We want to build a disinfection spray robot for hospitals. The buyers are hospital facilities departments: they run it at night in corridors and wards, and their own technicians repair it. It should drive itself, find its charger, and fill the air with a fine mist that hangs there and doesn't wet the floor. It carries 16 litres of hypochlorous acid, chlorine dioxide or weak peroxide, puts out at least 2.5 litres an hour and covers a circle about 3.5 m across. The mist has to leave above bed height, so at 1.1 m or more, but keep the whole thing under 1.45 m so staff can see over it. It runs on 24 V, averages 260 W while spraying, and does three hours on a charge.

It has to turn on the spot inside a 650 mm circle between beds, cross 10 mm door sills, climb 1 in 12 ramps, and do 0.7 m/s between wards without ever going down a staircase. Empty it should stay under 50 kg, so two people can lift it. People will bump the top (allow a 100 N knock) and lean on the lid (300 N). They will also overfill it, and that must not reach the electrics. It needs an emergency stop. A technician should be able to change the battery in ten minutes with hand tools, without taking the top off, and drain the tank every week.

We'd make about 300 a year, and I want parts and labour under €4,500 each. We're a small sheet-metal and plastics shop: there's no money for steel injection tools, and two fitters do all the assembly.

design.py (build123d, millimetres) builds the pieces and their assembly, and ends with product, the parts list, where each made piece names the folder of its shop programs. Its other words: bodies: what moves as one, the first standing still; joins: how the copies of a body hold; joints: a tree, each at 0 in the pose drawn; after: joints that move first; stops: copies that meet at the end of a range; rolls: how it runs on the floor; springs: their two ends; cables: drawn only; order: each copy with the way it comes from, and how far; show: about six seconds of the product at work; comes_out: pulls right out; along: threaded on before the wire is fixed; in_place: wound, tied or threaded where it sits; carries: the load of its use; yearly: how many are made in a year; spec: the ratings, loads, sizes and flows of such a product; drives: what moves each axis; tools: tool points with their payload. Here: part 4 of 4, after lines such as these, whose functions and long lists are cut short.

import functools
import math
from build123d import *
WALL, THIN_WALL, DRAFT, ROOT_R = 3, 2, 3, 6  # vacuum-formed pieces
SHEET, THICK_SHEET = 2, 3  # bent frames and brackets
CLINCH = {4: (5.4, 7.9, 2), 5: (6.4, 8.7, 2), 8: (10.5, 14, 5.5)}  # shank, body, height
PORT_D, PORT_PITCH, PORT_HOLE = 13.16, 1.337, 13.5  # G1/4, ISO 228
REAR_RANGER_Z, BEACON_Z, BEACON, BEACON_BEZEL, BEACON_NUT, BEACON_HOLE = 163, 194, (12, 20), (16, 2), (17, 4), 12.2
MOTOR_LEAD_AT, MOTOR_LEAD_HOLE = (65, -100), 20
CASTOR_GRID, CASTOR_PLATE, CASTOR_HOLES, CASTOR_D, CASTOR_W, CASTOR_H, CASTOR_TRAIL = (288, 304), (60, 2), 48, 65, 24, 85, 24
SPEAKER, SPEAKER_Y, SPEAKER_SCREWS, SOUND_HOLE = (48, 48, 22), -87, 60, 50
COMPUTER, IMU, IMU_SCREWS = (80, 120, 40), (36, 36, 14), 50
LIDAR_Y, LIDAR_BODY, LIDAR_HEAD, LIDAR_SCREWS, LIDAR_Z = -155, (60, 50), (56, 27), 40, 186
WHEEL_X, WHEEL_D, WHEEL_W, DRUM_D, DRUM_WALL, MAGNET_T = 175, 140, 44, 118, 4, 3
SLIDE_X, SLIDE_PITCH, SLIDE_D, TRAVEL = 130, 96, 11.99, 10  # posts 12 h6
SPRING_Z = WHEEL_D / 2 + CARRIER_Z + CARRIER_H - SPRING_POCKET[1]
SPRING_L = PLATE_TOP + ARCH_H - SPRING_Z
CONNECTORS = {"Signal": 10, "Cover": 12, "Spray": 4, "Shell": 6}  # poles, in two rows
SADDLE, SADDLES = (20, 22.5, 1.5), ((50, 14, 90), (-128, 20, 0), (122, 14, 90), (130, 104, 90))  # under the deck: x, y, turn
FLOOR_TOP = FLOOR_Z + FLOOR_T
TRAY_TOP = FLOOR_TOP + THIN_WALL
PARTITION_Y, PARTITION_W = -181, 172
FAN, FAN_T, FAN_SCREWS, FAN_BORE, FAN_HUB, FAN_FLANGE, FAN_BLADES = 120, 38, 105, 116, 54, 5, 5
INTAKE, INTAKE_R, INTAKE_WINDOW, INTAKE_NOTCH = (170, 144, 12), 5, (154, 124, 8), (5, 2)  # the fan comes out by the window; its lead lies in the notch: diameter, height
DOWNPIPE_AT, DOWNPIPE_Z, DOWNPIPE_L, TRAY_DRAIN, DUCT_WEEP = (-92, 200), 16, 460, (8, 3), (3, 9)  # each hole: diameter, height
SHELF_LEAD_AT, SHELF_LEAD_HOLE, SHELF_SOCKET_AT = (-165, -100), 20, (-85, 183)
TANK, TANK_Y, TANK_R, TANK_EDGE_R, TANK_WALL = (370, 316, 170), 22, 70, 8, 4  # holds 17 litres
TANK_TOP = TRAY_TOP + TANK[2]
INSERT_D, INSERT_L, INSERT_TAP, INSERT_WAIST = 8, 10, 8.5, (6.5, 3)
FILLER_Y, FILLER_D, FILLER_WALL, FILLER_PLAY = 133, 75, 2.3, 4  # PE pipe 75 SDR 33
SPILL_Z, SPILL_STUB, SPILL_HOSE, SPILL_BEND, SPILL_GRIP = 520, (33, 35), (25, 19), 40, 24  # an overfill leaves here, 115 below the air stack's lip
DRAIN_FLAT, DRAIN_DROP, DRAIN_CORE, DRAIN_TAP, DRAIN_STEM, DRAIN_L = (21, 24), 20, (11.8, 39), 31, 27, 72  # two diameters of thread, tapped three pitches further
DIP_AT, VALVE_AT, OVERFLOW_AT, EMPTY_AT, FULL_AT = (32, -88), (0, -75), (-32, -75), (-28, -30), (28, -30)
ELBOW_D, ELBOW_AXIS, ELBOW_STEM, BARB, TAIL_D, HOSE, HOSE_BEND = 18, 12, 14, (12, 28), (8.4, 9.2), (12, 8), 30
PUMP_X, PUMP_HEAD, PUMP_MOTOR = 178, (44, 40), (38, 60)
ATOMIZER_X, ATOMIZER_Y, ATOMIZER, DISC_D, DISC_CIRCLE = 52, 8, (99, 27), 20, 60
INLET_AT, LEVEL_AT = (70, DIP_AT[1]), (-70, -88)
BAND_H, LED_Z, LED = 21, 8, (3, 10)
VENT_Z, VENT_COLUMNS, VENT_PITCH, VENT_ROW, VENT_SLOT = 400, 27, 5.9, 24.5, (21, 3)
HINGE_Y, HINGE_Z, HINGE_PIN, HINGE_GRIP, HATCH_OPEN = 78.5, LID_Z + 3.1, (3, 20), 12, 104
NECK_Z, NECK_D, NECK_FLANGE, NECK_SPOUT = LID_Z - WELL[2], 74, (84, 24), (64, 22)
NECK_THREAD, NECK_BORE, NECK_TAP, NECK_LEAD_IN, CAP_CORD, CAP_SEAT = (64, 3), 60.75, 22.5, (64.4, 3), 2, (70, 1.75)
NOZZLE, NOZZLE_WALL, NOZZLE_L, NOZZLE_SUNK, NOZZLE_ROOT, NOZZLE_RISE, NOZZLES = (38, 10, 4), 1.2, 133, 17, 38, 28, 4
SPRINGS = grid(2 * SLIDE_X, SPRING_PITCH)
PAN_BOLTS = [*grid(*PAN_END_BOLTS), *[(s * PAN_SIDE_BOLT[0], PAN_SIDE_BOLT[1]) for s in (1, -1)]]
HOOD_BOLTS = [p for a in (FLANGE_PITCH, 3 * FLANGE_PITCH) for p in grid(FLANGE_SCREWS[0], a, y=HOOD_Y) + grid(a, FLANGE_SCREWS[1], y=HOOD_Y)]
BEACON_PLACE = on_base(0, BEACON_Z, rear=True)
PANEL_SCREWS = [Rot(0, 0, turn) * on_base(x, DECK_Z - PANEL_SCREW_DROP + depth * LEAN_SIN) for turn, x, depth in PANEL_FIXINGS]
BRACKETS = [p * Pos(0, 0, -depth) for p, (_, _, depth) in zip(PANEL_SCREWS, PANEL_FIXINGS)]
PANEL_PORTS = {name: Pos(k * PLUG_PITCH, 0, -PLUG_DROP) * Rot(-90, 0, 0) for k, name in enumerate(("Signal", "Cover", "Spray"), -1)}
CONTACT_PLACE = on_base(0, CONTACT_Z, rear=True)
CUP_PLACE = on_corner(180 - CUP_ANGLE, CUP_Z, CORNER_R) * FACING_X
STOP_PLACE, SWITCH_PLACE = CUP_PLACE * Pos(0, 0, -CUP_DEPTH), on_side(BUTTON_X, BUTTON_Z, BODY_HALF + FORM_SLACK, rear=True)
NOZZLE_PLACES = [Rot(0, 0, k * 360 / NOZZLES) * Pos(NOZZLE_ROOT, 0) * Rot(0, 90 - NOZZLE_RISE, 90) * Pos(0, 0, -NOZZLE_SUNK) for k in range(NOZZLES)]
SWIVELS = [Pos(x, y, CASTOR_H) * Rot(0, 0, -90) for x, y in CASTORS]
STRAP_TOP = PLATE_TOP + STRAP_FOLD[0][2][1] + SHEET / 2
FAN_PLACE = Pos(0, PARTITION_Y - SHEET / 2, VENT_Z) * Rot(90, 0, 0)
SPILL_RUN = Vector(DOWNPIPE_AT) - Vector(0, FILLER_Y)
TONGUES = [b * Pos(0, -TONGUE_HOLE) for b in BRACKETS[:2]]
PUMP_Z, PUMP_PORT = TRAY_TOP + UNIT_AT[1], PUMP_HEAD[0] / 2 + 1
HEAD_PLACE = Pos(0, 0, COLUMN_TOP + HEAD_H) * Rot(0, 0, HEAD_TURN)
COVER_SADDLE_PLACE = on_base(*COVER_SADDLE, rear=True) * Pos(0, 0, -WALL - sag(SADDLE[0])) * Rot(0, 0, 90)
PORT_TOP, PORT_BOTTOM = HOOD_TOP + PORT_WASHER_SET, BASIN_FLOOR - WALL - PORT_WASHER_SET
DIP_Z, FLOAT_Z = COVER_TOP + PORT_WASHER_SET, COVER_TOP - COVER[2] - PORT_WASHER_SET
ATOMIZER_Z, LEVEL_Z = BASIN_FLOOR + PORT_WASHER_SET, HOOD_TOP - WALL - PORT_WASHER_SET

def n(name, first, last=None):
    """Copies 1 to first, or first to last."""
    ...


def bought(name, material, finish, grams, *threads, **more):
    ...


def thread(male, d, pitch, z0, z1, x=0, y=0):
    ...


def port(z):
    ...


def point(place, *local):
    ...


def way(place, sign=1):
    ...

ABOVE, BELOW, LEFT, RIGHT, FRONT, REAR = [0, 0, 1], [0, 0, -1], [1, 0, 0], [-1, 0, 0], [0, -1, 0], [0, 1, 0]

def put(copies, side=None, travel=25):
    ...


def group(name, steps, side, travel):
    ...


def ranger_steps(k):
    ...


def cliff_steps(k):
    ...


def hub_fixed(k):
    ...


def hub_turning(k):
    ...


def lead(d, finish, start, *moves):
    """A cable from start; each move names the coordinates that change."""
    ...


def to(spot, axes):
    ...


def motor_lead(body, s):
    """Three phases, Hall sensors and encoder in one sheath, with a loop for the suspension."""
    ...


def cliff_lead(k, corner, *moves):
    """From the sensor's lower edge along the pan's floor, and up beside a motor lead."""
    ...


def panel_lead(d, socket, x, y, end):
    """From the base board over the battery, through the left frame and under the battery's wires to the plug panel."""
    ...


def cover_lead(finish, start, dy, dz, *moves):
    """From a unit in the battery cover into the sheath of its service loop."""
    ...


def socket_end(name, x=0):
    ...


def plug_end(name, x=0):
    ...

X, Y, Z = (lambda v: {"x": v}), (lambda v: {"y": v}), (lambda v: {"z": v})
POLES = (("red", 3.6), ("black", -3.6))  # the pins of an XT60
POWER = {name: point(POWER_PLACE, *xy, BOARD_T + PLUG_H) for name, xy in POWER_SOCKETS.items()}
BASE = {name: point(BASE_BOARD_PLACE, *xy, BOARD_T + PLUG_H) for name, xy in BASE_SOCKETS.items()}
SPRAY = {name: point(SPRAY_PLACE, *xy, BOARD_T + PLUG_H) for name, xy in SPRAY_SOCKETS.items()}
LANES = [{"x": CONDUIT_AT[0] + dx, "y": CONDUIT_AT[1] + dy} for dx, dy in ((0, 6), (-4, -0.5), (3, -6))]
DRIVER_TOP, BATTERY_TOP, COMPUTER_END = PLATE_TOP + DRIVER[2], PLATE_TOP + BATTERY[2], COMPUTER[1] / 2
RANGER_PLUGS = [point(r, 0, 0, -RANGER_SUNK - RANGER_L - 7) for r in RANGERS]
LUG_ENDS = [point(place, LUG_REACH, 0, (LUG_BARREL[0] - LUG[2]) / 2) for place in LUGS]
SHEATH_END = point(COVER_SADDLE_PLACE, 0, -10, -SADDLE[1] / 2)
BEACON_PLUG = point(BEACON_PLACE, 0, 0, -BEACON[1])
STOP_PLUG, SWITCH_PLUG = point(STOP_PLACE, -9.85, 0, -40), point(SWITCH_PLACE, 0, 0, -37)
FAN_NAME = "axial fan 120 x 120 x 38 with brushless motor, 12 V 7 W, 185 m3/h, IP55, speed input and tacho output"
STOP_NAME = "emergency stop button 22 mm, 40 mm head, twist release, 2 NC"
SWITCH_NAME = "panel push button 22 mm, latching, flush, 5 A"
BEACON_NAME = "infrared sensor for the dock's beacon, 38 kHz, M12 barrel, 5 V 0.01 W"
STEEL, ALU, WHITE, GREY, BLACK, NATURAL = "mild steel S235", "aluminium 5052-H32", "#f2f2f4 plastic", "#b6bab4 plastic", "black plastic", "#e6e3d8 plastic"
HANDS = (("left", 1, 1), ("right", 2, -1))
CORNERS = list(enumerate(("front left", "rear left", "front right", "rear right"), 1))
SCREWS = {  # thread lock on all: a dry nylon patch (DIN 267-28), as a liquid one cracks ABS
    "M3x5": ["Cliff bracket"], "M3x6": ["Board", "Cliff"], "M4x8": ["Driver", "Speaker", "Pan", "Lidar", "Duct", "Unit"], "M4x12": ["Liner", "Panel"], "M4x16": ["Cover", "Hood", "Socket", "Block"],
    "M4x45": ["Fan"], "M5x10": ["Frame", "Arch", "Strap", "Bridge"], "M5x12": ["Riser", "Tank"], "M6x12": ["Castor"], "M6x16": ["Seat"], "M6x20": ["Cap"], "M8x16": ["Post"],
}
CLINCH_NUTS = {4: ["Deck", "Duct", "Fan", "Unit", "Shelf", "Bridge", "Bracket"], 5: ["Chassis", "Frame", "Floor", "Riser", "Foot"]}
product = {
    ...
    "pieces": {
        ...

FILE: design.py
        "Ranger": bought("ultrasonic ranger module, two 16 mm transducers, 5 V 0.1 W", "FR4", BLACK, 9),
        "Cliff sensor": bought("infrared distance sensor 4 to 30 cm, 5 V 0.1 W", "ABS", BLACK, 4),
        "Dock receiver": bought(BEACON_NAME, "PC", BLACK, 4, thread(True, BEACON[0], 1, 0, -BEACON[1])),
        "Dock receiver nut": bought(BEACON_NAME, "pa6", BLACK, 0.6, thread(False, BEACON[0], 1, 0, BEACON_NUT[1])),
        "Fan frame": bought(FAN_NAME, "pbt, glass-filled", BLACK, 180),
        "Fan rotor": bought(FAN_NAME, "pbt, glass-filled", "dark grey plastic", 124),
        "Fan guard": bought("wire finger guard for a 120 mm fan", "steel", "chrome", 35),
        "Atomizer": bought("five-disc ultrasonic atomizer 1.7 MHz, 36 V DC 90 W, 1.5 l/h, with dry and 65 C cut-outs, G1/4 stud", "stainless steel 316", "stainless steel", 650, port(-ELBOW_STEM)),
        "Pump": bought("diaphragm pump 24 V 10 W, 2 l/min, PP and FKM", "PP", BLACK, 300),
        "Return valve": bought("solenoid valve 2/2, 24 V 4 W, open at rest, PP and FKM, G1/4 stud", "PP", NATURAL, 90, port(WALL + 8)),
        "Elbow": bought("PP elbow, G1/4 stem, tail for 8 mm hose", "PP", NATURAL, 5, port(-ELBOW_STEM)),
        "Port washer": bought("rubber washer 13.2 x 20 x 2", "rubber FKM", "black rubber", 0.7),
        "Port nut": bought("PP lock nut G1/4", "PP", NATURAL, 0.5, thread(False, PORT_D, PORT_PITCH, 0, 5)),
        **{f"{name} switch": bought(f"PP float switch G1/4, stem {length}", "PP", NATURAL, grams, port(ELBOW_STEM)) for name, length, grams in (("Empty", 160, 20), ("Full", 32, 12), ("Basin", 100, 16))},
        **{f"{name} hose": bought("silicone hose 8 x 12", "silicone", "#dfe6ea rubber", grams, flexible=True) for name, grams in (("Suction", 13), ("Delivery", 14))},
        "Valve grommet": bought("top-hat grommet for 10 mm tube in a 16 mm hole", "silicone", "#b5442e rubber", 2),
        "Overflow grommet": bought("top-hat grommet for 20 mm tube in a 26 mm hole", "silicone", "#b5442e rubber", 3.5),
        "Drain grommet": bought("top-hat grommet for 50 mm tube in a 56 mm hole", "rubber EPDM", "black rubber", 6),
        "Spill hose": bought("silicone hose elbow 19 x 25, 90 degrees", "silicone", "#dfe6ea rubber", 30, flexible=True),
        "Drain coupling": bought("self-closing quick coupling, straight, PP and FKM, bulkhead stem G1/4 x 27 with O-ring", "PP", BLACK, 20, port(-DRAIN_STEM)),
        "Cable saddle": bought("self-adhesive cable saddle 17 x 19", "PA6", NATURAL, 1.2),
        **{f"{name} {half}": bought(f"keyed latching connector pair, panel socket and cable plug, {poles} poles at 3 mm pitch, 8 A a pole", "PA6", BLACK, 1 + 0.2 * poles) for name, poles in CONNECTORS.items() for half in ("socket", "plug")},
        "Contact washer": bought("large washer ISO 7093 M6, 18 x 1.6, stainless", "stainless steel 304", "stainless steel", 2.8),
        "Contact lug": bought("crimp ring terminal M6, 0.5-1.5 mm2", "copper, tinned", "tin", 1.2),
        "Tray spacer": bought("thick washer DIN 7349, 5.3 x 15 x 2, stainless", "stainless steel 316", "stainless steel", 2.4),
        "Flange sleeve": bought("flanged compression limiter for M4, 7 x 8", "stainless steel 304", "stainless steel", 2.1),
        "Liner sleeve": bought("aluminium spacer 4.3 x 10 x 3.5", "aluminium", "aluminium", 0.6),
        "LED strip": bought("blue LED strip in a silicone sleeve, self-adhesive, 12 V 7 W, 1.55 m", "silicone", "#3d6bff plastic", 60, flexible=True),
        "Stop button body": bought(STOP_NAME, "pa6", BLACK, 14, thread(True, 22, 1.5, -13, -0.5)),
        "Stop button head": bought(STOP_NAME, "pa6", "red plastic", 14),
        "Stop button nut": bought(STOP_NAME, "pa6", "grey plastic", 4, thread(False, 22, 1.5, -8, -2)),
        "Stop button contacts": bought(STOP_NAME, "pa6", "grey plastic", 28),
        "Power switch": bought(SWITCH_NAME, "stainless steel 304", "stainless steel", 29, thread(True, 22, 1, 0, -16)),
        "Power button": bought(SWITCH_NAME, "stainless steel 304", "stainless steel", 5),
        "Power switch nut": bought(SWITCH_NAME, "nickel brass", "nickel", 5, thread(False, 22, 1, -2, -5)),
        **{f"{name} O-ring": {"bought": "ORING " + size, "material": "silicone"} for name, size in (("Filler", "63x2"), ("Head", "79.5x3"), ("Socket", "89.5x3"))},
        **{f"{name} screw": {"bought": "ISO7380 " + size, "finish": "stainless steel"} for size, names in SCREWS.items() for name in names},
        "Shelf screw": bought("countersunk screw ISO 7046 M5x10, stainless", "stainless steel 304", "stainless steel", 1.7, thread(True, 5, 0.8, -2.2, -10)),
        "Ranger screw": {"bought": "TAPPING 2.2x6.5"},
        "Case stud": {"bought": "STUD M4x12"},
        "Case nut": {"bought": "ISO10511 M4"},
        "Post nut": {"bought": "ISO7040 M8"},
        "Contact nut": {"bought": "ISO4032 M6", "material": "brass", "finish": "nickel"},
        "Lug washer": {"bought": "DIN137 M6"},
        "Lug nut": {"bought": "ISO7040 M6"},
        **{f"{name} nut": {"bought": f"CLINCH M{d}"} for d, names in CLINCH_NUTS.items() for name in names},
        "Standoff": {"bought": "STANDOFF M3x8"},
        "Slot nut": bought("self-clinching nut M8, for a 10.5 hole", "zinc steel", "zinc steel", 5, thread(False, 8, 1.25, -0.9, CLINCH[8][2])),
        "Board spacer": bought("hexagon standoff M3 x 10, male-female, brass", "brass", "brass", 2, thread(True, 3, 0.5, 0, -6), thread(False, 3, 0.5, 10, 4)),
        "Pan spacer": bought("hexagon standoff M4 x 50, male-female, brass", "brass", "brass", 18, thread(True, 4, 0.7, 0, -6), thread(False, 4, 0.7, 50, 42)),
        "Tank insert": bought("knurled and waisted blind mould-in insert M4, 8 x 10, stainless", "stainless steel 316", "stainless steel", 2.8, thread(False, 4, 0.7, 0, -INSERT_TAP)),
        "Hinge pin": {"bought": "ISO2338 3x20", "finish": "stainless steel"},
    },
    "bodies": {
        "frame": ["Chassis plate-1"],
        **{f"{hand} carrier": [f"Wheel carrier-{k}", f"Axle cap-{k}", f"Buffer-{k}", *n("Bush", 2 * k - 1, 2 * k), *n("Circlip", 4 * k - 3, 4 * k), *n("Cap screw", 2 * k - 1, 2 * k), *hub_fixed(k)] for hand, k, s in HANDS},
        **{f"{hand} wheel": hub_turning(k) for hand, k, s in HANDS},
        **{f"{corner} fork": [f"Castor fork-{k}"] for k, corner in CORNERS},
        **{f"{corner} castor": [f"Castor wheel-{k}"] for k, corner in CORNERS},
        "fan": ["Fan rotor-1"],
        "hatch": ["Hatch-1", *n("Hinge pin", 2)],
        "filler cap": ["Filler cap-1", "Filler O-ring-1"],
        "stop button": ["Stop button head-1"],
        "power button": ["Power button-1"],
    },
    "joins": [
        *[[f"Stop washer-{k}", f"Spring post-{k}", "press"] for k in range(1, 5)],
        *[[c, f"Base frame-{k}", "press"] for k in (1, 2) for c in n("Frame nut", 3 * k - 2, 3 * k) + n("Slot nut", 2 * k - 1, 2 * k)],
        *[[c, host, "press"] for k, host in enumerate(("Wheel arch-1", "Wheel arch-2", "Side frame-2"), 1) for c in n("Standoff", 4 * k - 3, 4 * k)],
        *[[c, host, "press"] for k, host in enumerate(("Side frame-1", "Side frame-2", "Partition-1"), 1) for c in n("Riser nut", 4 * k - 3, 4 * k)],
        *[[c, f"Side frame-{k}", "press"] for k in (1, 2) for c in n("Unit nut", 2 * k - 1, 2 * k)],
        *[[c, "Chassis plate-1", "press"] for c in n("Chassis nut", 12)],
        *[[c, host, "press"] for k, host in enumerate(("Base frame-2", "Battery strap-1"), 1) for c in n("Case stud", 2 * k - 1, 2 * k)],
        *[[c, "Deck-1", "press"] for c in n("Deck nut", 8) + n("Case stud", 5, 12)],
        *[[f"Bracket nut-{k}", f"Cover bracket-{k}", "press"] for k in (1, 2, 3)],
        *[[c, "Floor plate-1", "press"] for c in n("Floor nut", 4)],
        *[[c, "Shelf-1", "press"] for c in n("Shelf nut", 20) + n("Foot nut", 4)],
        *[[c, "Partition-1", "press"] for c in n("Duct nut", 6) + n("Fan nut", 4)],
        *[[c, "Column bridge-1", "press"] for c in n("Bridge nut", 4)],
        *[[c, "Tank-1", "overmould"] for c in n("Tank insert", 6)],
        *[[c, "Hatch-1", "glue"] for c in n("Hinge pin", 2)],
        *[[c, "Chassis plate-1", "snap"] for c in n("Snap bushing", 2)],
        *[[c, "Shelf-1", "snap"] for c in n("Shelf grommet", 2) + ["Shell socket-1"]],
        *[[f"{name} socket-1", "Plug panel-1", "snap"] for name in PANEL_PORTS],
        *[[c, "Base shell-1", "glue"] for c in n("Ranger holder", 2) + n("Seam tongue", 2)],
        *[[c, "Deck-1", "glue"] for c in n("Cable saddle", len(SADDLES))],
        ["Battery pad-1", "Battery-1", "glue"],
        *[[c, "Battery cover-1", "glue"] for c in ("Ranger holder-3", "Cable saddle-5")],
        ["Drain chute-1", "Slot liner-1", "glue"],
        ["Intake duct-1", "Partition-1", "glue"],  # the bead also seals it
        ["Intake filter-1", "Front shell-1", "glue"],
        ["Stop cup-1", "Rear shell-1", "glue"],
        *[[c, f"Tank strap-{k}", "glue"] for k in (1, 2) for c in n("Tank pad", 2 * k - 1, 2 * k)],
        ["Drip tray-1", "Floor plate-1", "glue"],  # a bead of sealant round each hole and spacer
        *[[c, host, "glue"] for c in ("Conduit-1", "Downpipe-1", "Drain grommet-1") for host in ("Drip tray-1", "Floor plate-1")],
        ["LED strip-1", "Drip tray-1", "glue"],
        # Hot-gas, socket and spin welds, each between pieces of one plastic
        ["Drain boss-1", "Tank-1", "weld"],
        ["Filler pipe-1", "Tank-1", "weld"],
        ["Spill stub-1", "Filler pipe-1", "weld"],
        ["Air stack-1", "Basin-1", "weld"],
        ["Overflow pipe-1", "Basin-1", "weld"],
        ["Baffle-1", "Hood-1", "weld"],
        ["Splash plate-1", "Hood-1", "weld"],
        ["Dip tube-1", "Elbow-1", "weld"],
        # Hoses and the cap's O-ring stretched over their tails, and grommets squeezed in their holes
        ["Filler O-ring-1", "Filler cap-1", "press"],
        *[[f"{name} hose-1", end, "press"] for name, ends in (("Suction", ("Elbow-1", "Pump-1")), ("Delivery", ("Elbow-2", "Pump-1"))) for end in ends],
        *[["Spill hose-1", end, "press"] for end in ("Spill stub-1", "Downpipe-1")],
        *[[c, "Tank cover-1", "press"] for c in ("Valve grommet-1", "Overflow grommet-1")],
        # Solvent-bonded upper shell
        *[[c, half, "glue"] for c in n("Joint strip", 2) + ["Band clip-1", "Band clip-3"] for half in ("Front shell-1", "Rear shell-1")],
        *[[f"Band clip-{k}", f"Light band-{half}", "glue"] for k, half in ((1, 1), (1, 2), (2, 2), (3, 1), (3, 2), (4, 1))],
        *[[c, "Rear shell-1", "glue"] for c in ("Light band-2", "Band clip-2", "Shell block-1", "Shell block-2", "Sight pane-1")],
        *[[c, "Front shell-1", "glue"] for c in ("Light band-1", "Band clip-4", "Shell block-3", "Shell block-4")],
        *[[c, "Lid-1", "glue"] for c in ("Filler well-1", *n("Pin keeper", 2))],
        *[[c, "Filler neck-1", "glue"] for c in ("Filler well-1", "Filler gasket-1")],
        *[[c, "Head-1", "glue"] for c in n("Nozzle", NOZZLES)],
        # Column and head are held by the friction of their O-rings and pull off by hand
        ["Column-1", "Socket O-ring-1", "press"],
        ["Column-1", "Head O-ring-1", "press"],
    ],
    "joints": [
        *[{"name": f"{hand} suspension", "type": "slide", "on": "frame", "moves": f"{hand} carrier", "at": [s * SLIDE_X, 0, SPRING_Z], "axis": ABOVE, "range": [-TRAVEL, TRAVEL]} for hand, k, s in HANDS],
        *[{"name": f"{hand} wheel", "type": "hinge", "on": f"{hand} carrier", "moves": f"{hand} wheel", "at": [s * WHEEL_X, 0, WHEEL_D / 2], "axis": LEFT} for hand, k, s in HANDS],
        *[{"name": f"{corner} swivel", "type": "hinge", "on": "frame", "moves": f"{corner} fork", "at": point(SWIVELS[k - 1], 0, 0, 0), "axis": ABOVE} for k, corner in CORNERS],
        *[{"name": f"{corner} castor", "type": "hinge", "on": f"{corner} fork", "moves": f"{corner} castor", "at": point(SWIVELS[k - 1], -CASTOR_TRAIL, 0, CASTOR_D / 2 - CASTOR_H), "axis": LEFT} for k, corner in CORNERS],
        {"name": "fan", "type": "hinge", "on": "frame", "moves": "fan", "at": point(FAN_PLACE, 0, 0, FAN_FLANGE), "axis": FRONT},
        {"name": "hatch", "type": "hinge", "on": "frame", "moves": "hatch", "at": [0, HINGE_Y, HINGE_Z], "axis": LEFT, "range": [0, HATCH_OPEN]},
        {"name": "filler cap", "type": "screw", "on": "frame", "moves": "filler cap", "at": [0, FILLER_Y, NECK_Z], "axis": ABOVE, "pitch": NECK_THREAD[1], "range": [0, 2160], "comes_out": True, "after": {"hatch": HATCH_OPEN}},
        # Both buttons spring back and latch inside their bought units
        {"name": "stop button", "type": "slide", "on": "frame", "moves": "stop button", "at": point(STOP_PLACE, 0, 0, 11), "axis": way(STOP_PLACE, -1), "range": [0, 5]},
        {"name": "power button", "type": "slide", "on": "frame", "moves": "power button", "at": point(SWITCH_PLACE, 0, 0, 2), "axis": way(SWITCH_PLACE, -1), "range": [0, 3]},
    ],
    "stops": [
        *[{"joint": f"{hand} suspension", "at": TRAVEL, "between": [f"Buffer-{k}", f"Wheel arch-{k}"]} for hand, k, s in HANDS],
        {"joint": "left suspension", "at": -TRAVEL, "between": ["Bush-2", "Stop washer-1"]},
        {"joint": "right suspension", "at": -TRAVEL, "between": ["Bush-4", "Stop washer-4"]},
        {"joint": "hatch", "at": 0, "between": ["Hatch-1", "Filler well-1"]},
        {"joint": "hatch", "at": HATCH_OPEN, "between": ["Hatch-1", "Collar-1"]},
    ],
    "springs": [{"copy": f"Spring-{k}", "from": ["left carrier" if x > 0 else "right carrier", [x, y, SPRING_Z]], "to": ["frame", [x, y, SPRING_Z + SPRING_L]]} for k, (x, y) in enumerate(SPRINGS, 1)],
    "drives": [
        *[{"joint": f"{hand} wheel", "by": [f"Hub stator-{k}", f"Hub rotor-{k}"], "rated": 5, "peak": 13, "speed": 655} for hand, k, s in HANDS],  # 0.8 m/s
        {"joint": "fan", "by": ["Fan frame-1", "Fan rotor-1"], "rated": 0.015, "peak": 0.03, "speed": 16800},
    ],
    "rolls": {"along": FRONT, "wheels": [*[[f"{hand} wheel", f"Tyre-{k}"] for hand, k, s in HANDS], *[[f"{corner} castor", f"Castor wheel-{k}"] for k, corner in CORNERS]]},
    "tools": [{"on": "Tank-1", "at": [0, TANK_Y, TANK_TOP - TANK[2] / 2], "payload_kg": 16}],
    "carries": [{"on": ["Tank-1"], "newtons": 160}],
    # Rails, all from the 24 V 41 Ah battery (60 A) through the power board:
    #   drive, 24 V, 12.5 A rated and 33 A at peak torque, fuse 40 A, XT60 and 6 mm2, behind two 40 A stop relays in series: dual driver, and from it both hub motors with their Hall sensors and encoders
    #   spray, 24 V, fuse 15 A, behind a stop relay of its own: spray board, which switches the step-up converter 8 A and feeds, each behind a resettable fuse, pump 0.4 A, return valve 0.2 A and the fan's regulator
    #   mist, 36 V 5 A, from the step-up converter: both atomizers
    #   logic, 24 V, fuse 3 A, behind the power switch: step-down converter, base board, the spray board's controller and the light's regulator
    #   12 V 5 A, from the step-down converter: computer (and its speaker) and lidar; the lidar's data go to the computer by Ethernet
    #   12 V 1 A twice, regulated on the spray board from 15 to 36 V: fan 0.6 A, whose supply is steady and whose speed is set on its own wire, and LED strip 0.6 A
    #   5 V 1 A on each controller board: three rangers, four cliff sensors, dock receiver and inertial sensor on the base board, three float switches on the spray board
    #   dock, 29.4 V 5 A, fuse 7.5 A: through diodes, so the bare contacts are dead, and a flat or switched-off robot charges
    # Each contact of the stop button lies in the coil of one drive relay; the first also cuts the spray relay and the driver's precharge.
    # The base board closes the relays only on a start command, once it has read the point between them as dead, so a welded contact shows.
    # The driver brakes with 3 N m a wheel at most, and with its supply cut does so through its resistors; only at a cliff does it use the tyres' whole grip, and stops in 126 from 0.8 m/s.
    # There is no parking brake, so that a stopped robot can be pushed aside. The pump's and the valve's windings are pulsed to 24 V mean.
    # Connectors: Spray, two poles for each side of the spray rail; Signal, the spray board's bus and both switches; Cover, dock, rear ranger and dock receiver; Shell, both switches.
    # Each cable but the paired battery, drive and dock wires holds all the cores of its unit, out and back; the plugs at boards and units and the cable ties aren't drawn
    "cables": [
        *[motor_lead(f"{hand} carrier", s) for hand, k, s in HANDS],
        *[lead(5.5, colour, (64, 104 + pin, BATTERY_TOP), Z(210), X(POWER["battery"][0] + pin), to(POWER["battery"], "y"), to(POWER["battery"], "z")) for colour, pin in POLES],
        *[lead(5.5, colour, Vector(POWER["drive"]) + (pin, 0, 0), Z(200), Y(-190 - pin), X(56), Z(DRIVER_TOP)) for colour, pin in POLES],
        lead(6, "red", POWER["spray"], Z(200), Y(70), {**to(socket_end("Spray"), "xz"), "y": 110}, to(socket_end("Spray"), "y")),
        lead(6, "red", plug_end("Spray"), Y(180), {"x": 160, "y": LANES[0]["y"], "z": 204}, LANES[0], Z(330), {"x": -60, "z": 370}, to(SPRAY["supply"], "z"), {"x": -150, "y": 110}, to(SPRAY["supply"], "y"), to(SPRAY["supply"], "x")),
        *[lead(3, colour, Vector(POWER["dock"]) + (pin, 0, 0), Z(186), {**to(socket_end("Cover", x), "xz"), "y": 115}, to(socket_end("Cover"), "y")) for colour, pin, x in (("red", 2.5, 6.5), ("black", -2.5, 2))],
        # The battery cover's service loop is 380 long and lies in the rear left bay; with the cover drawn clear it spans 295
        lead(7, "black", plug_end("Cover"), Y(184), Z(101), {"x": 205, "y": 125}, X(122), Y(214), to(SHEATH_END, "z"), to(SHEATH_END, "xy")),
        cover_lead("red", LUG_ENDS[0], 1.6, -1.6, X(32)),
        cover_lead("black", LUG_ENDS[1], -1.6, -1.6, X(42)),
        cover_lead("grey", RANGER_PLUGS[2], -1.6, 1.6, Y(206), X(28)),
        cover_lead("grey", BEACON_PLUG, 1.6, 1.6, Y(206), X(28)),
        lead(4, "red", POWER["converter"], Z(202), Y(80), X(-100), Y(125), Z(169)),
        lead(4, "red", (-110, 135, 155), X(-130), Z(185), X(-160), Y(COMPUTER_END)),
        lead(4, "red", (-100, 148, 169), Z(211), X(-128), Y(-88), X(-15), Y(LIDAR_Y + LIDAR_BODY[0] / 2)),
        lead(5, "blue", (-165, -COMPUTER_END, 196), Y(-104), X(-100), {"x": -60, "y": -100}, X(10), Y(LIDAR_Y + LIDAR_BODY[0] / 2)),
        lead(3, "black", (-150, -COMPUTER_END, 186), Y(MOTOR_LEAD_AT[1] + 5.5), X(-MOTOR_LEAD_AT[0]), Z(52), X(-SPEAKER[0] / 2)),
        lead(4, "grey", POWER["base"], Z(192), to(BASE["supply"], "y"), X(110), Z(160), to(BASE["supply"], "x"), to(BASE["supply"], "z")),
        lead(4, "grey", (-195, -COMPUTER_END, 178), to(BASE["computer"], "y"), to(BASE["computer"], "x"), to(BASE["computer"], "z")),
        lead(3, "grey", BASE["driver"], Z(118), Y(-131), Z(DRIVER_TOP)),
        *[lead(3, "grey", BASE[f"{hand} ranger"], to(plug, "z"), Y(-165), X(s * 76), Y(-195), to(plug, "xy")) for (hand, k, s), plug in zip(HANDS, RANGER_PLUGS)],
        panel_lead(3, "rear ranger", 143, 14, socket_end("Cover", -6.5)),
        panel_lead(3, "beacon", 147, 9, socket_end("Cover", -2)),
        *[cliff_lead(2 * k - 1, f"front {hand}", {"x": s * MOTOR_LEAD_AT[0], "y": MOTOR_LEAD_AT[1] - 5.5}, Z(112)) for hand, k, s in HANDS],
        *[cliff_lead(2 * k, f"rear {hand}", Y(-60), {"x": s * (MOTOR_LEAD_AT[0] + 5.5), "y": MOTOR_LEAD_AT[1]}, Z(112), to(BASE["rear left cliff"], "y")) for hand, k, s in HANDS],
        lead(3, "grey", BASE["imu"], Z(STRAP_TOP + 8), X(0), Y(-IMU[1] / 2)),
        panel_lead(4, "spray", 138.5, 19, socket_end("Signal", 4)),
        lead(4, "grey", plug_end("Signal", 4), Y(LANES[1]["y"]), {"x": 90, "z": 204}, LANES[1], Z(SPRAY["bus"][2]), {"x": -140, "y": 100}, to(SPRAY["bus"], "y"), to(SPRAY["bus"], "x")),
        lead(5, "yellow", POWER["switches"], to(socket_end("Signal"), "z"), {**to(socket_end("Signal", -4), "x"), "y": 42}, to(socket_end("Signal"), "y")),
        lead(5, "yellow", plug_end("Signal", -4), Y(LANES[2]["y"]), {"x": 90, "z": 204}, LANES[2], Z(560), to(socket_end("Shell"), "xy"), to(socket_end("Shell"), "z")),
        lead(4, "yellow", plug_end("Shell", -2.5), to(STOP_PLUG, "z"), to(STOP_PLUG, "xy")),
        lead(3, "yellow", plug_end("Shell", 2.5), to(SWITCH_PLUG, "z"), to(SWITCH_PLUG, "x"), to(SWITCH_PLUG, "y")),
        lead(5, "red", SPRAY["mist"], X(-156), Z(462), Y(25), X(-192), Z(PUMP_Z - 37)),
        *[lead(4, "black", (-190, y, PUMP_Z - 37), Z(z), X(s * ATOMIZER_X), Y(ATOMIZER_Y), Z(ATOMIZER_Z - ELBOW_STEM)) for s, y, z in ((1, 68, 462), (-1, 58, 462))],
        lead(3, "black", SPRAY["pump"], X(-166), Y(84), X(PUMP_X), Z(PUMP_Z), Y(DIP_AT[1] + PUMP_HEAD[1] / 2 + PUMP_MOTOR[1])),
        lead(3, "black", SPRAY["valve"], X(-138), Z(PORT_BOTTOM - 20), Y(VALVE_AT[1] + 20), X(VALVE_AT[0] - 11)),
        lead(3, "black", SPRAY["fan"], X(-160), Y(-150), {"x": -100, "y": -200}, {"x": -40, "y": PARTITION_Y - SHEET / 2 - INTAKE_NOTCH[1]}, X(0), Z(VENT_Z + FAN / 2)),
        lead(3, "black", SPRAY["light"], X(-178), Y(-150), Z(312), {"x": -199.5, "y": -170}, Z(FLOOR_TOP + LED_Z + LED[1])),
        lead(3, "grey", SPRAY["empty"], X(-132), Z(474), X(-100), {"x": -70, "y": EMPTY_AT[1]}, X(EMPTY_AT[0]), Z(FLOAT_Z + ELBOW_STEM)),
        lead(3, "grey", SPRAY["full"], X(-127), Z(480), {"x": -80, "y": -16}, X(0), dict(zip("xy", FULL_AT)), Z(FLOAT_Z + ELBOW_STEM)),
        lead(3, "grey", SPRAY["basin"], X(SHELF_LEAD_AT[0]), Y(SHELF_LEAD_AT[1]), Z(678), dict(zip("xy", LEVEL_AT)), Z(LEVEL_Z + ELBOW_STEM)),
    ],
    "order": [
        put("Chassis plate-1"),
        put(n("Chassis nut", 12), BELOW),
        put(n("Castor seat", 4) + n("Snap bushing", 2), ABOVE),
        put(n("Seat screw", 16), BELOW),
        *[put([f"Castor {part}-{k}" for part in ("plate", "fork", "wheel")], BELOW) for k, corner in CORNERS],
        put(n("Castor screw", 16), BELOW, 100),
        *[step for k in (1, 2) for step in group(f"base frame {k}", [
            put(f"Base frame-{k}"), put(n("Frame nut", 3 * k - 2, 3 * k), ABOVE), put(n("Slot nut", 2 * k - 1, 2 * k), BELOW), *[put(n("Case stud", 2), LEFT)] * (k - 1),
        ], ABOVE, 30)],
        put(n("Frame screw", 6), BELOW),
        put(n("Spring post", 4), ABOVE, 180),
        put(n("Stop washer", 4), ABOVE, 160),
        *[step for k in (1, 2) for step in group(f"drive {k}", [
            put(f"Wheel carrier-{k}"), put(n("Bush", 2 * k - 1, 2 * k) + [f"Buffer-{k}"], ABOVE, 60), put(n("Circlip", 4 * k - 3, 4 * k)[::2], ABOVE), put(n("Circlip", 4 * k - 3, 4 * k)[1::2], BELOW, 40),
            put(hub_fixed(k) + hub_turning(k), BELOW, 130), put(f"Axle cap-{k}", BELOW, 70), put(n("Cap screw", 2 * k - 1, 2 * k), BELOW, 80),
        ], ABOVE, 240)],
        put(n("Post nut", 4), BELOW),  # tightened with the carriers on, which set the rear posts to their own pitch
        put(n("Spring", 4), ABOVE, 120),
        *[step for k in (1, 2) for step in group(f"arch {k}", [put(f"Wheel arch-{k}"), put(n("Standoff", 4 * k - 3, 4 * k), BELOW, 100)], ABOVE, 160)],
        put(n("Post nut", 5, 8), ABOVE, 80),
        put(n("Arch screw", 8), ABOVE, 160),
        put("Speaker-1", BELOW, 80),
        *[step for k, corner in CORNERS for step in cliff_steps(k)],
        put(n("Speaker screw", 2) + n("Cliff bracket screw", 8), BELOW, 80),
        put("Step-down converter-1", RIGHT, 130),
        put(n("Case nut", 2), RIGHT, 130),
        put(["Battery-1", "Motor driver-1", "Power board-1", "Computer-1", *n("Board spacer", 4)], ABOVE, 160),
        put("Antenna-1", REAR, 120),
        put(["Battery pad-1", "Base board-1"], ABOVE, 160),
        *group("strap", [put("Battery strap-1"), put(n("Case stud", 3, 4), BELOW, 130)], ABOVE, 160),
        put("Inertial sensor-1", ABOVE, 60),
        put("Battery gate-1", REAR, 90),
        put(n("Strap screw", 4) + n("Driver screw", 4) + n("Board screw", 12) + n("Case nut", 3, 4), ABOVE, 160),
        put(n("Pan spacer", len(PAN_BOLTS)), BELOW, 80),
        put("Belly pan-1", BELOW, 60),
        put(n("Pan screw", len(PAN_BOLTS)), BELOW),
        *group("deck", [
            put("Deck-1"), put(n("Deck nut", 4) + n("Case stud", 5, 12), ABOVE), put(n("Deck nut", 5, 8) + n("Cable saddle", len(SADDLES)), BELOW),
            *[step for k, b in enumerate(BRACKETS, 1) for step in group(f"cover bracket {k}", [put(f"Cover bracket-{k}"), put(f"Bracket nut-{k}", way(b, -1), 50)], BELOW, 30)],
            *group("plug panel", [put("Plug panel-1"), put([f"{name} socket-1" for name in PANEL_PORTS], REAR)], BELOW, 30), put(n("Case nut", 5, 12), BELOW, 60),
            *group("lidar", [put("Lidar bracket-1"), put("Lidar-1", ABOVE, 50), put(n("Lidar screw", 4), BELOW)], BELOW, 60), put(n("Lidar screw", 5, 8), BELOW, 60),
        ], ABOVE, 60),
        put(n("Slot post", 4), ABOVE),
        put(n("Liner sleeve", 4), ABOVE, 50),
        put("Slot liner-1", ABOVE, 50),
        put(n("Liner screw", 4) + ["Drain chute-1"], ABOVE, 50),
        *group("base shell", [put("Base shell-1"), *ranger_steps(1), *ranger_steps(2)], FRONT, 320),
        # The tongues are bonded in place, to meet their brackets' nuts; for service the shell's open sides spring 3 mm over the brackets
        *[put(f"Seam tongue-{k}", list(Plane(TONGUES[k - 1]).x_dir * s), 50) for hand, k, s in HANDS],
        *group("spray frame", [
            put("Floor plate-1"), put(n("Floor nut", 4), BELOW), put("Drip tray-1", ABOVE), {"put": ["LED strip-1"], "in_place": "wound"}, put(["Conduit-1", "Drain grommet-1", *n("Tray spacer", 10)], ABOVE, 90),
            *[step for (hand, k, s) in HANDS for step in group(f"side frame {k}", [
                put(f"Side frame-{k}"), put(n("Riser nut", 4 * k - 3, 4 * k)[::2], ABOVE), put(n("Riser nut", 4 * k - 3, 4 * k)[1::2], BELOW),
                put(n("Unit nut", 2 * k - 1, 2 * k) + n("Standoff", 9, 12) * (k - 1), [s, 0, 0]),
            ], ABOVE, 50)],
            *group("fan", [
                put("Partition-1"), put(n("Riser nut", 9, 12)[::2], ABOVE), put(n("Riser nut", 9, 12)[1::2], BELOW), put(n("Duct nut", 6), FRONT),
                put(n("Fan nut", 4), REAR), put(["Fan frame-1", "Fan rotor-1"], FRONT), put("Fan guard-1", FRONT), put(n("Fan screw", 4), FRONT, 50),
                put("Intake duct-1", FRONT, 50), put("Air duct-1", REAR), put(n("Duct screw", 6), REAR, 50),
            ], ABOVE, 340),
            put(n("Riser screw", 6), BELOW, 60),
        ], ABOVE, 60),
        put(n("Post screw", 4), ABOVE, 350),
        put("Downpipe-1", ABOVE, 300),
        *group("tank", [
            put(["Tank-1", *n("Tank insert", 6)]),  # they leave the mould as one
            put("Filler pipe-1", ABOVE), put("Spill stub-1", list(SPILL_RUN.normalized())), put("Drain boss-1", BELOW), put("Cover gasket-1", ABOVE),
            *group("tank cover", [
                put("Tank cover-1"), put(["Port washer-6", "Valve grommet-1", "Overflow grommet-1"], ABOVE), put(n("Port washer", 7, 8), BELOW),
                put("Elbow-1", ABOVE), put(["Port nut-1", "Empty switch-1", "Full switch-1"], BELOW), put(n("Port nut", 2, 3), ABOVE), put("Dip tube-1", BELOW),
            ], ABOVE, 200),
            put(n("Flange sleeve", 6), ABOVE), put(n("Cover screw", 6), ABOVE),
        ], ABOVE, 340),
        put(n("Tank pad", 4), ABOVE, 180),  # adhesive side up
        put(n("Tank strap", 2), ABOVE, 340),
        put(n("Tank screw", 4), ABOVE, 340),
        put("Drain coupling-1", REAR, 100),
        {"put": ["Spill hose-1"], "in_place": "threaded"},  # bent by hand and pushed onto both pipes
        put("Pump-1", RIGHT, 60),
        put(n("Unit screw", 2), RIGHT, 80),
        put(["Spray board-1", "Step-up converter-1"], LEFT, 60),
        put(n("Unit screw", 3, 4) + n("Board screw", 13, 16), LEFT, 60),
        *group("shelf", [put("Shelf-1"), put(n("Shelf nut", 20) + n("Foot nut", 4), BELOW), put(n("Shelf grommet", 2) + ["Shell socket-1"], ABOVE)], ABOVE, 90),
        put(n("Shelf screw", 6), ABOVE),
        *group("basin", [
            put("Basin-1"), put("Air stack-1", ABOVE), put("Overflow pipe-1", BELOW, 90), put(n("Port washer", 10, 11), ABOVE, 120), put(n("Atomizer", 2), ABOVE, 120), put(n("Port washer", 3, 5), BELOW, 90),
            put(["Return valve-1", *n("Port nut", 7, 8)], BELOW, 90), put("Port nut-6", ABOVE, 110),
        ], ABOVE, 380),
        put("Hood gasket-1", ABOVE, 80),
        *group("hood", [
            put("Hood-1"), put(["Baffle-1", "Splash plate-1", "Port washer-9"], BELOW, 70), put(n("Port washer", 2), ABOVE), put("Elbow-2", ABOVE),
            put(["Port nut-4", "Basin switch-1"], BELOW, 90), put("Port nut-5", ABOVE),
        ], ABOVE, 130),
        put(n("Flange sleeve", 7, 22), ABOVE, 80),
        put(n("Hood screw", len(HOOD_BOLTS)), ABOVE, 80),
        {"put": ["Suction hose-1", "Delivery hose-1"], "in_place": "threaded"},  # bent by hand and pushed onto their tails
        put("Neck gasket-1", ABOVE),
        *group("bridge", [
            put("Column bridge-1"), put(n("Bridge nut", 4), BELOW, 70), put("Column socket-1", ABOVE), put(n("Socket screw", 4), ABOVE, 60), put("Socket O-ring-1", ABOVE, 50),
        ], ABOVE, 90),
        put(n("Bridge screw", 4), ABOVE, 90),
        put([f"{name} plug-1" for name in PANEL_PORTS], REAR, 110),  # two come down the conduit, and the third is on the battery cover's loop
        *group("battery cover", [
            put("Battery cover-1"), *ranger_steps(3), put("Dock receiver-1", way(BEACON_PLACE)), put("Dock receiver nut-1", way(BEACON_PLACE, -1), 60), put("Cable saddle-5", way(COVER_SADDLE_PLACE, -1), 60),
            put(n("Charging contact", 2), way(CONTACT_PLACE), 35), put("Contact block-1", way(CONTACT_PLACE, -1), 60),
            *[put(n(name, 2), way(CONTACT_PLACE, -1), 60) for name in ("Contact washer", "Contact nut", "Contact lug", "Lug washer", "Lug nut")],
        ], REAR, 210),
        *[put(f"Panel screw-{k}", way(p)) for k, p in enumerate(PANEL_SCREWS, 1)],
        *group("upper shell", [
            put("Front shell-1"), put(n("Joint strip", 2) + ["Intake filter-1"], REAR), put("Rear shell-1", REAR), put("Light band-1", BELOW), put("Light band-2", BELOW), put(n("Band clip", 4), BELOW, 50),
            put(n("Shell block", 4), ABOVE, 100), put("Sight pane-1", FRONT), put("Stop cup-1", way(CUP_PLACE), 50),
            put(["Stop button body-1", "Stop button head-1"], way(STOP_PLACE), 60), put("Stop button nut-1", way(STOP_PLACE, -1)), put("Stop button contacts-1", way(STOP_PLACE, -1)),
            put(["Power switch-1", "Power button-1"], way(SWITCH_PLACE), 40), put("Power switch nut-1", way(SWITCH_PLACE, -1), 40),
        ], ABOVE, 460),

        put(n("Block screw", 4) + ["Shell plug-1"], ABOVE, 100),
        *group("lid", [
            put("Lid-1"), *group("hatch", [put("Hatch-1"), put("Hinge pin-1", LEFT), put("Hinge pin-2", RIGHT)], BELOW, 25), put(n("Pin keeper", 2), BELOW),
            *group("filler well", [
                put("Filler well-1"), put("Filler neck-1", BELOW), put("Filler gasket-1", BELOW, 40), *group("filler cap", [put("Filler cap-1"), put("Filler O-ring-1", BELOW)], ABOVE, 60),
            ], BELOW, 25),
        ], ABOVE, 90),
        put("Collar-1", ABOVE, 30),
        put("Column-1", ABOVE, 60),
        *group("head", [put("Head-1"), put("Head O-ring-1", BELOW), *[put(f"Nozzle-{k}", way(HEAD_PLACE * p), 40) for k, p in enumerate(NOZZLE_PLACES, 1)]], ABOVE, 40),
    ],
    "show": [
        {"move": {"hatch": HATCH_OPEN}, "seconds": 0.5},
        {"move": {"filler cap": 1080}, "seconds": 0.5},
        {"move": {"filler cap": 0}, "seconds": 0.5},
        {"move": {"hatch": 0}, "seconds": 0.5},
        {"light": True, "move": {"power button": 3}, "seconds": 0.4},
        {"move": {"roll": 750, "fan": 5400}, "seconds": 2.5, "steady": True},
        {"move": {**{f"{corner} swivel": 180 for k, corner in CORNERS}, "fan": 6840}, "seconds": 0.6},
        {"move": {"roll": 300, "fan": 10080}, "seconds": 1.5, "steady": True},
    ],
    "spec": {
        "size": [486, None, 1300],
        "grams": 45000,
        "volts": 24,
        "watts": 260,
        "run_hours": 3,
        "loads": [{"on": "Head-1", "newtons": 100, "way": LEFT}, {"on": "Lid-1", "newtons": 300, "way": BELOW}],  # for strength: a knock at the head, a lean on the lid
        "flows": [
            {"of": "water", "bar": 0.1, "in": [*DIP_AT, TRAY_TOP + 15], "out": [*INLET_AT, PORT_TOP - ELBOW_STEM + 2], "bore": 5},  # disinfectant, tank to basin
            {"of": "water", "bar": 0.01, "in": [0, FILLER_Y, SPILL_Z], "out": [*DOWNPIPE_AT, DOWNPIPE_Z + 5], "bore": 14},  # an overfill, filler to floor
            {"of": "air", "bar": 0.001, "in": [0, PARTITION_Y + 15, VENT_Z], "out": point(HEAD_PLACE * NOZZLE_PLACES[0], 0, 0, NOZZLE_L - 5), "bore": 6},  # fan to nozzles
        ],
    },
}
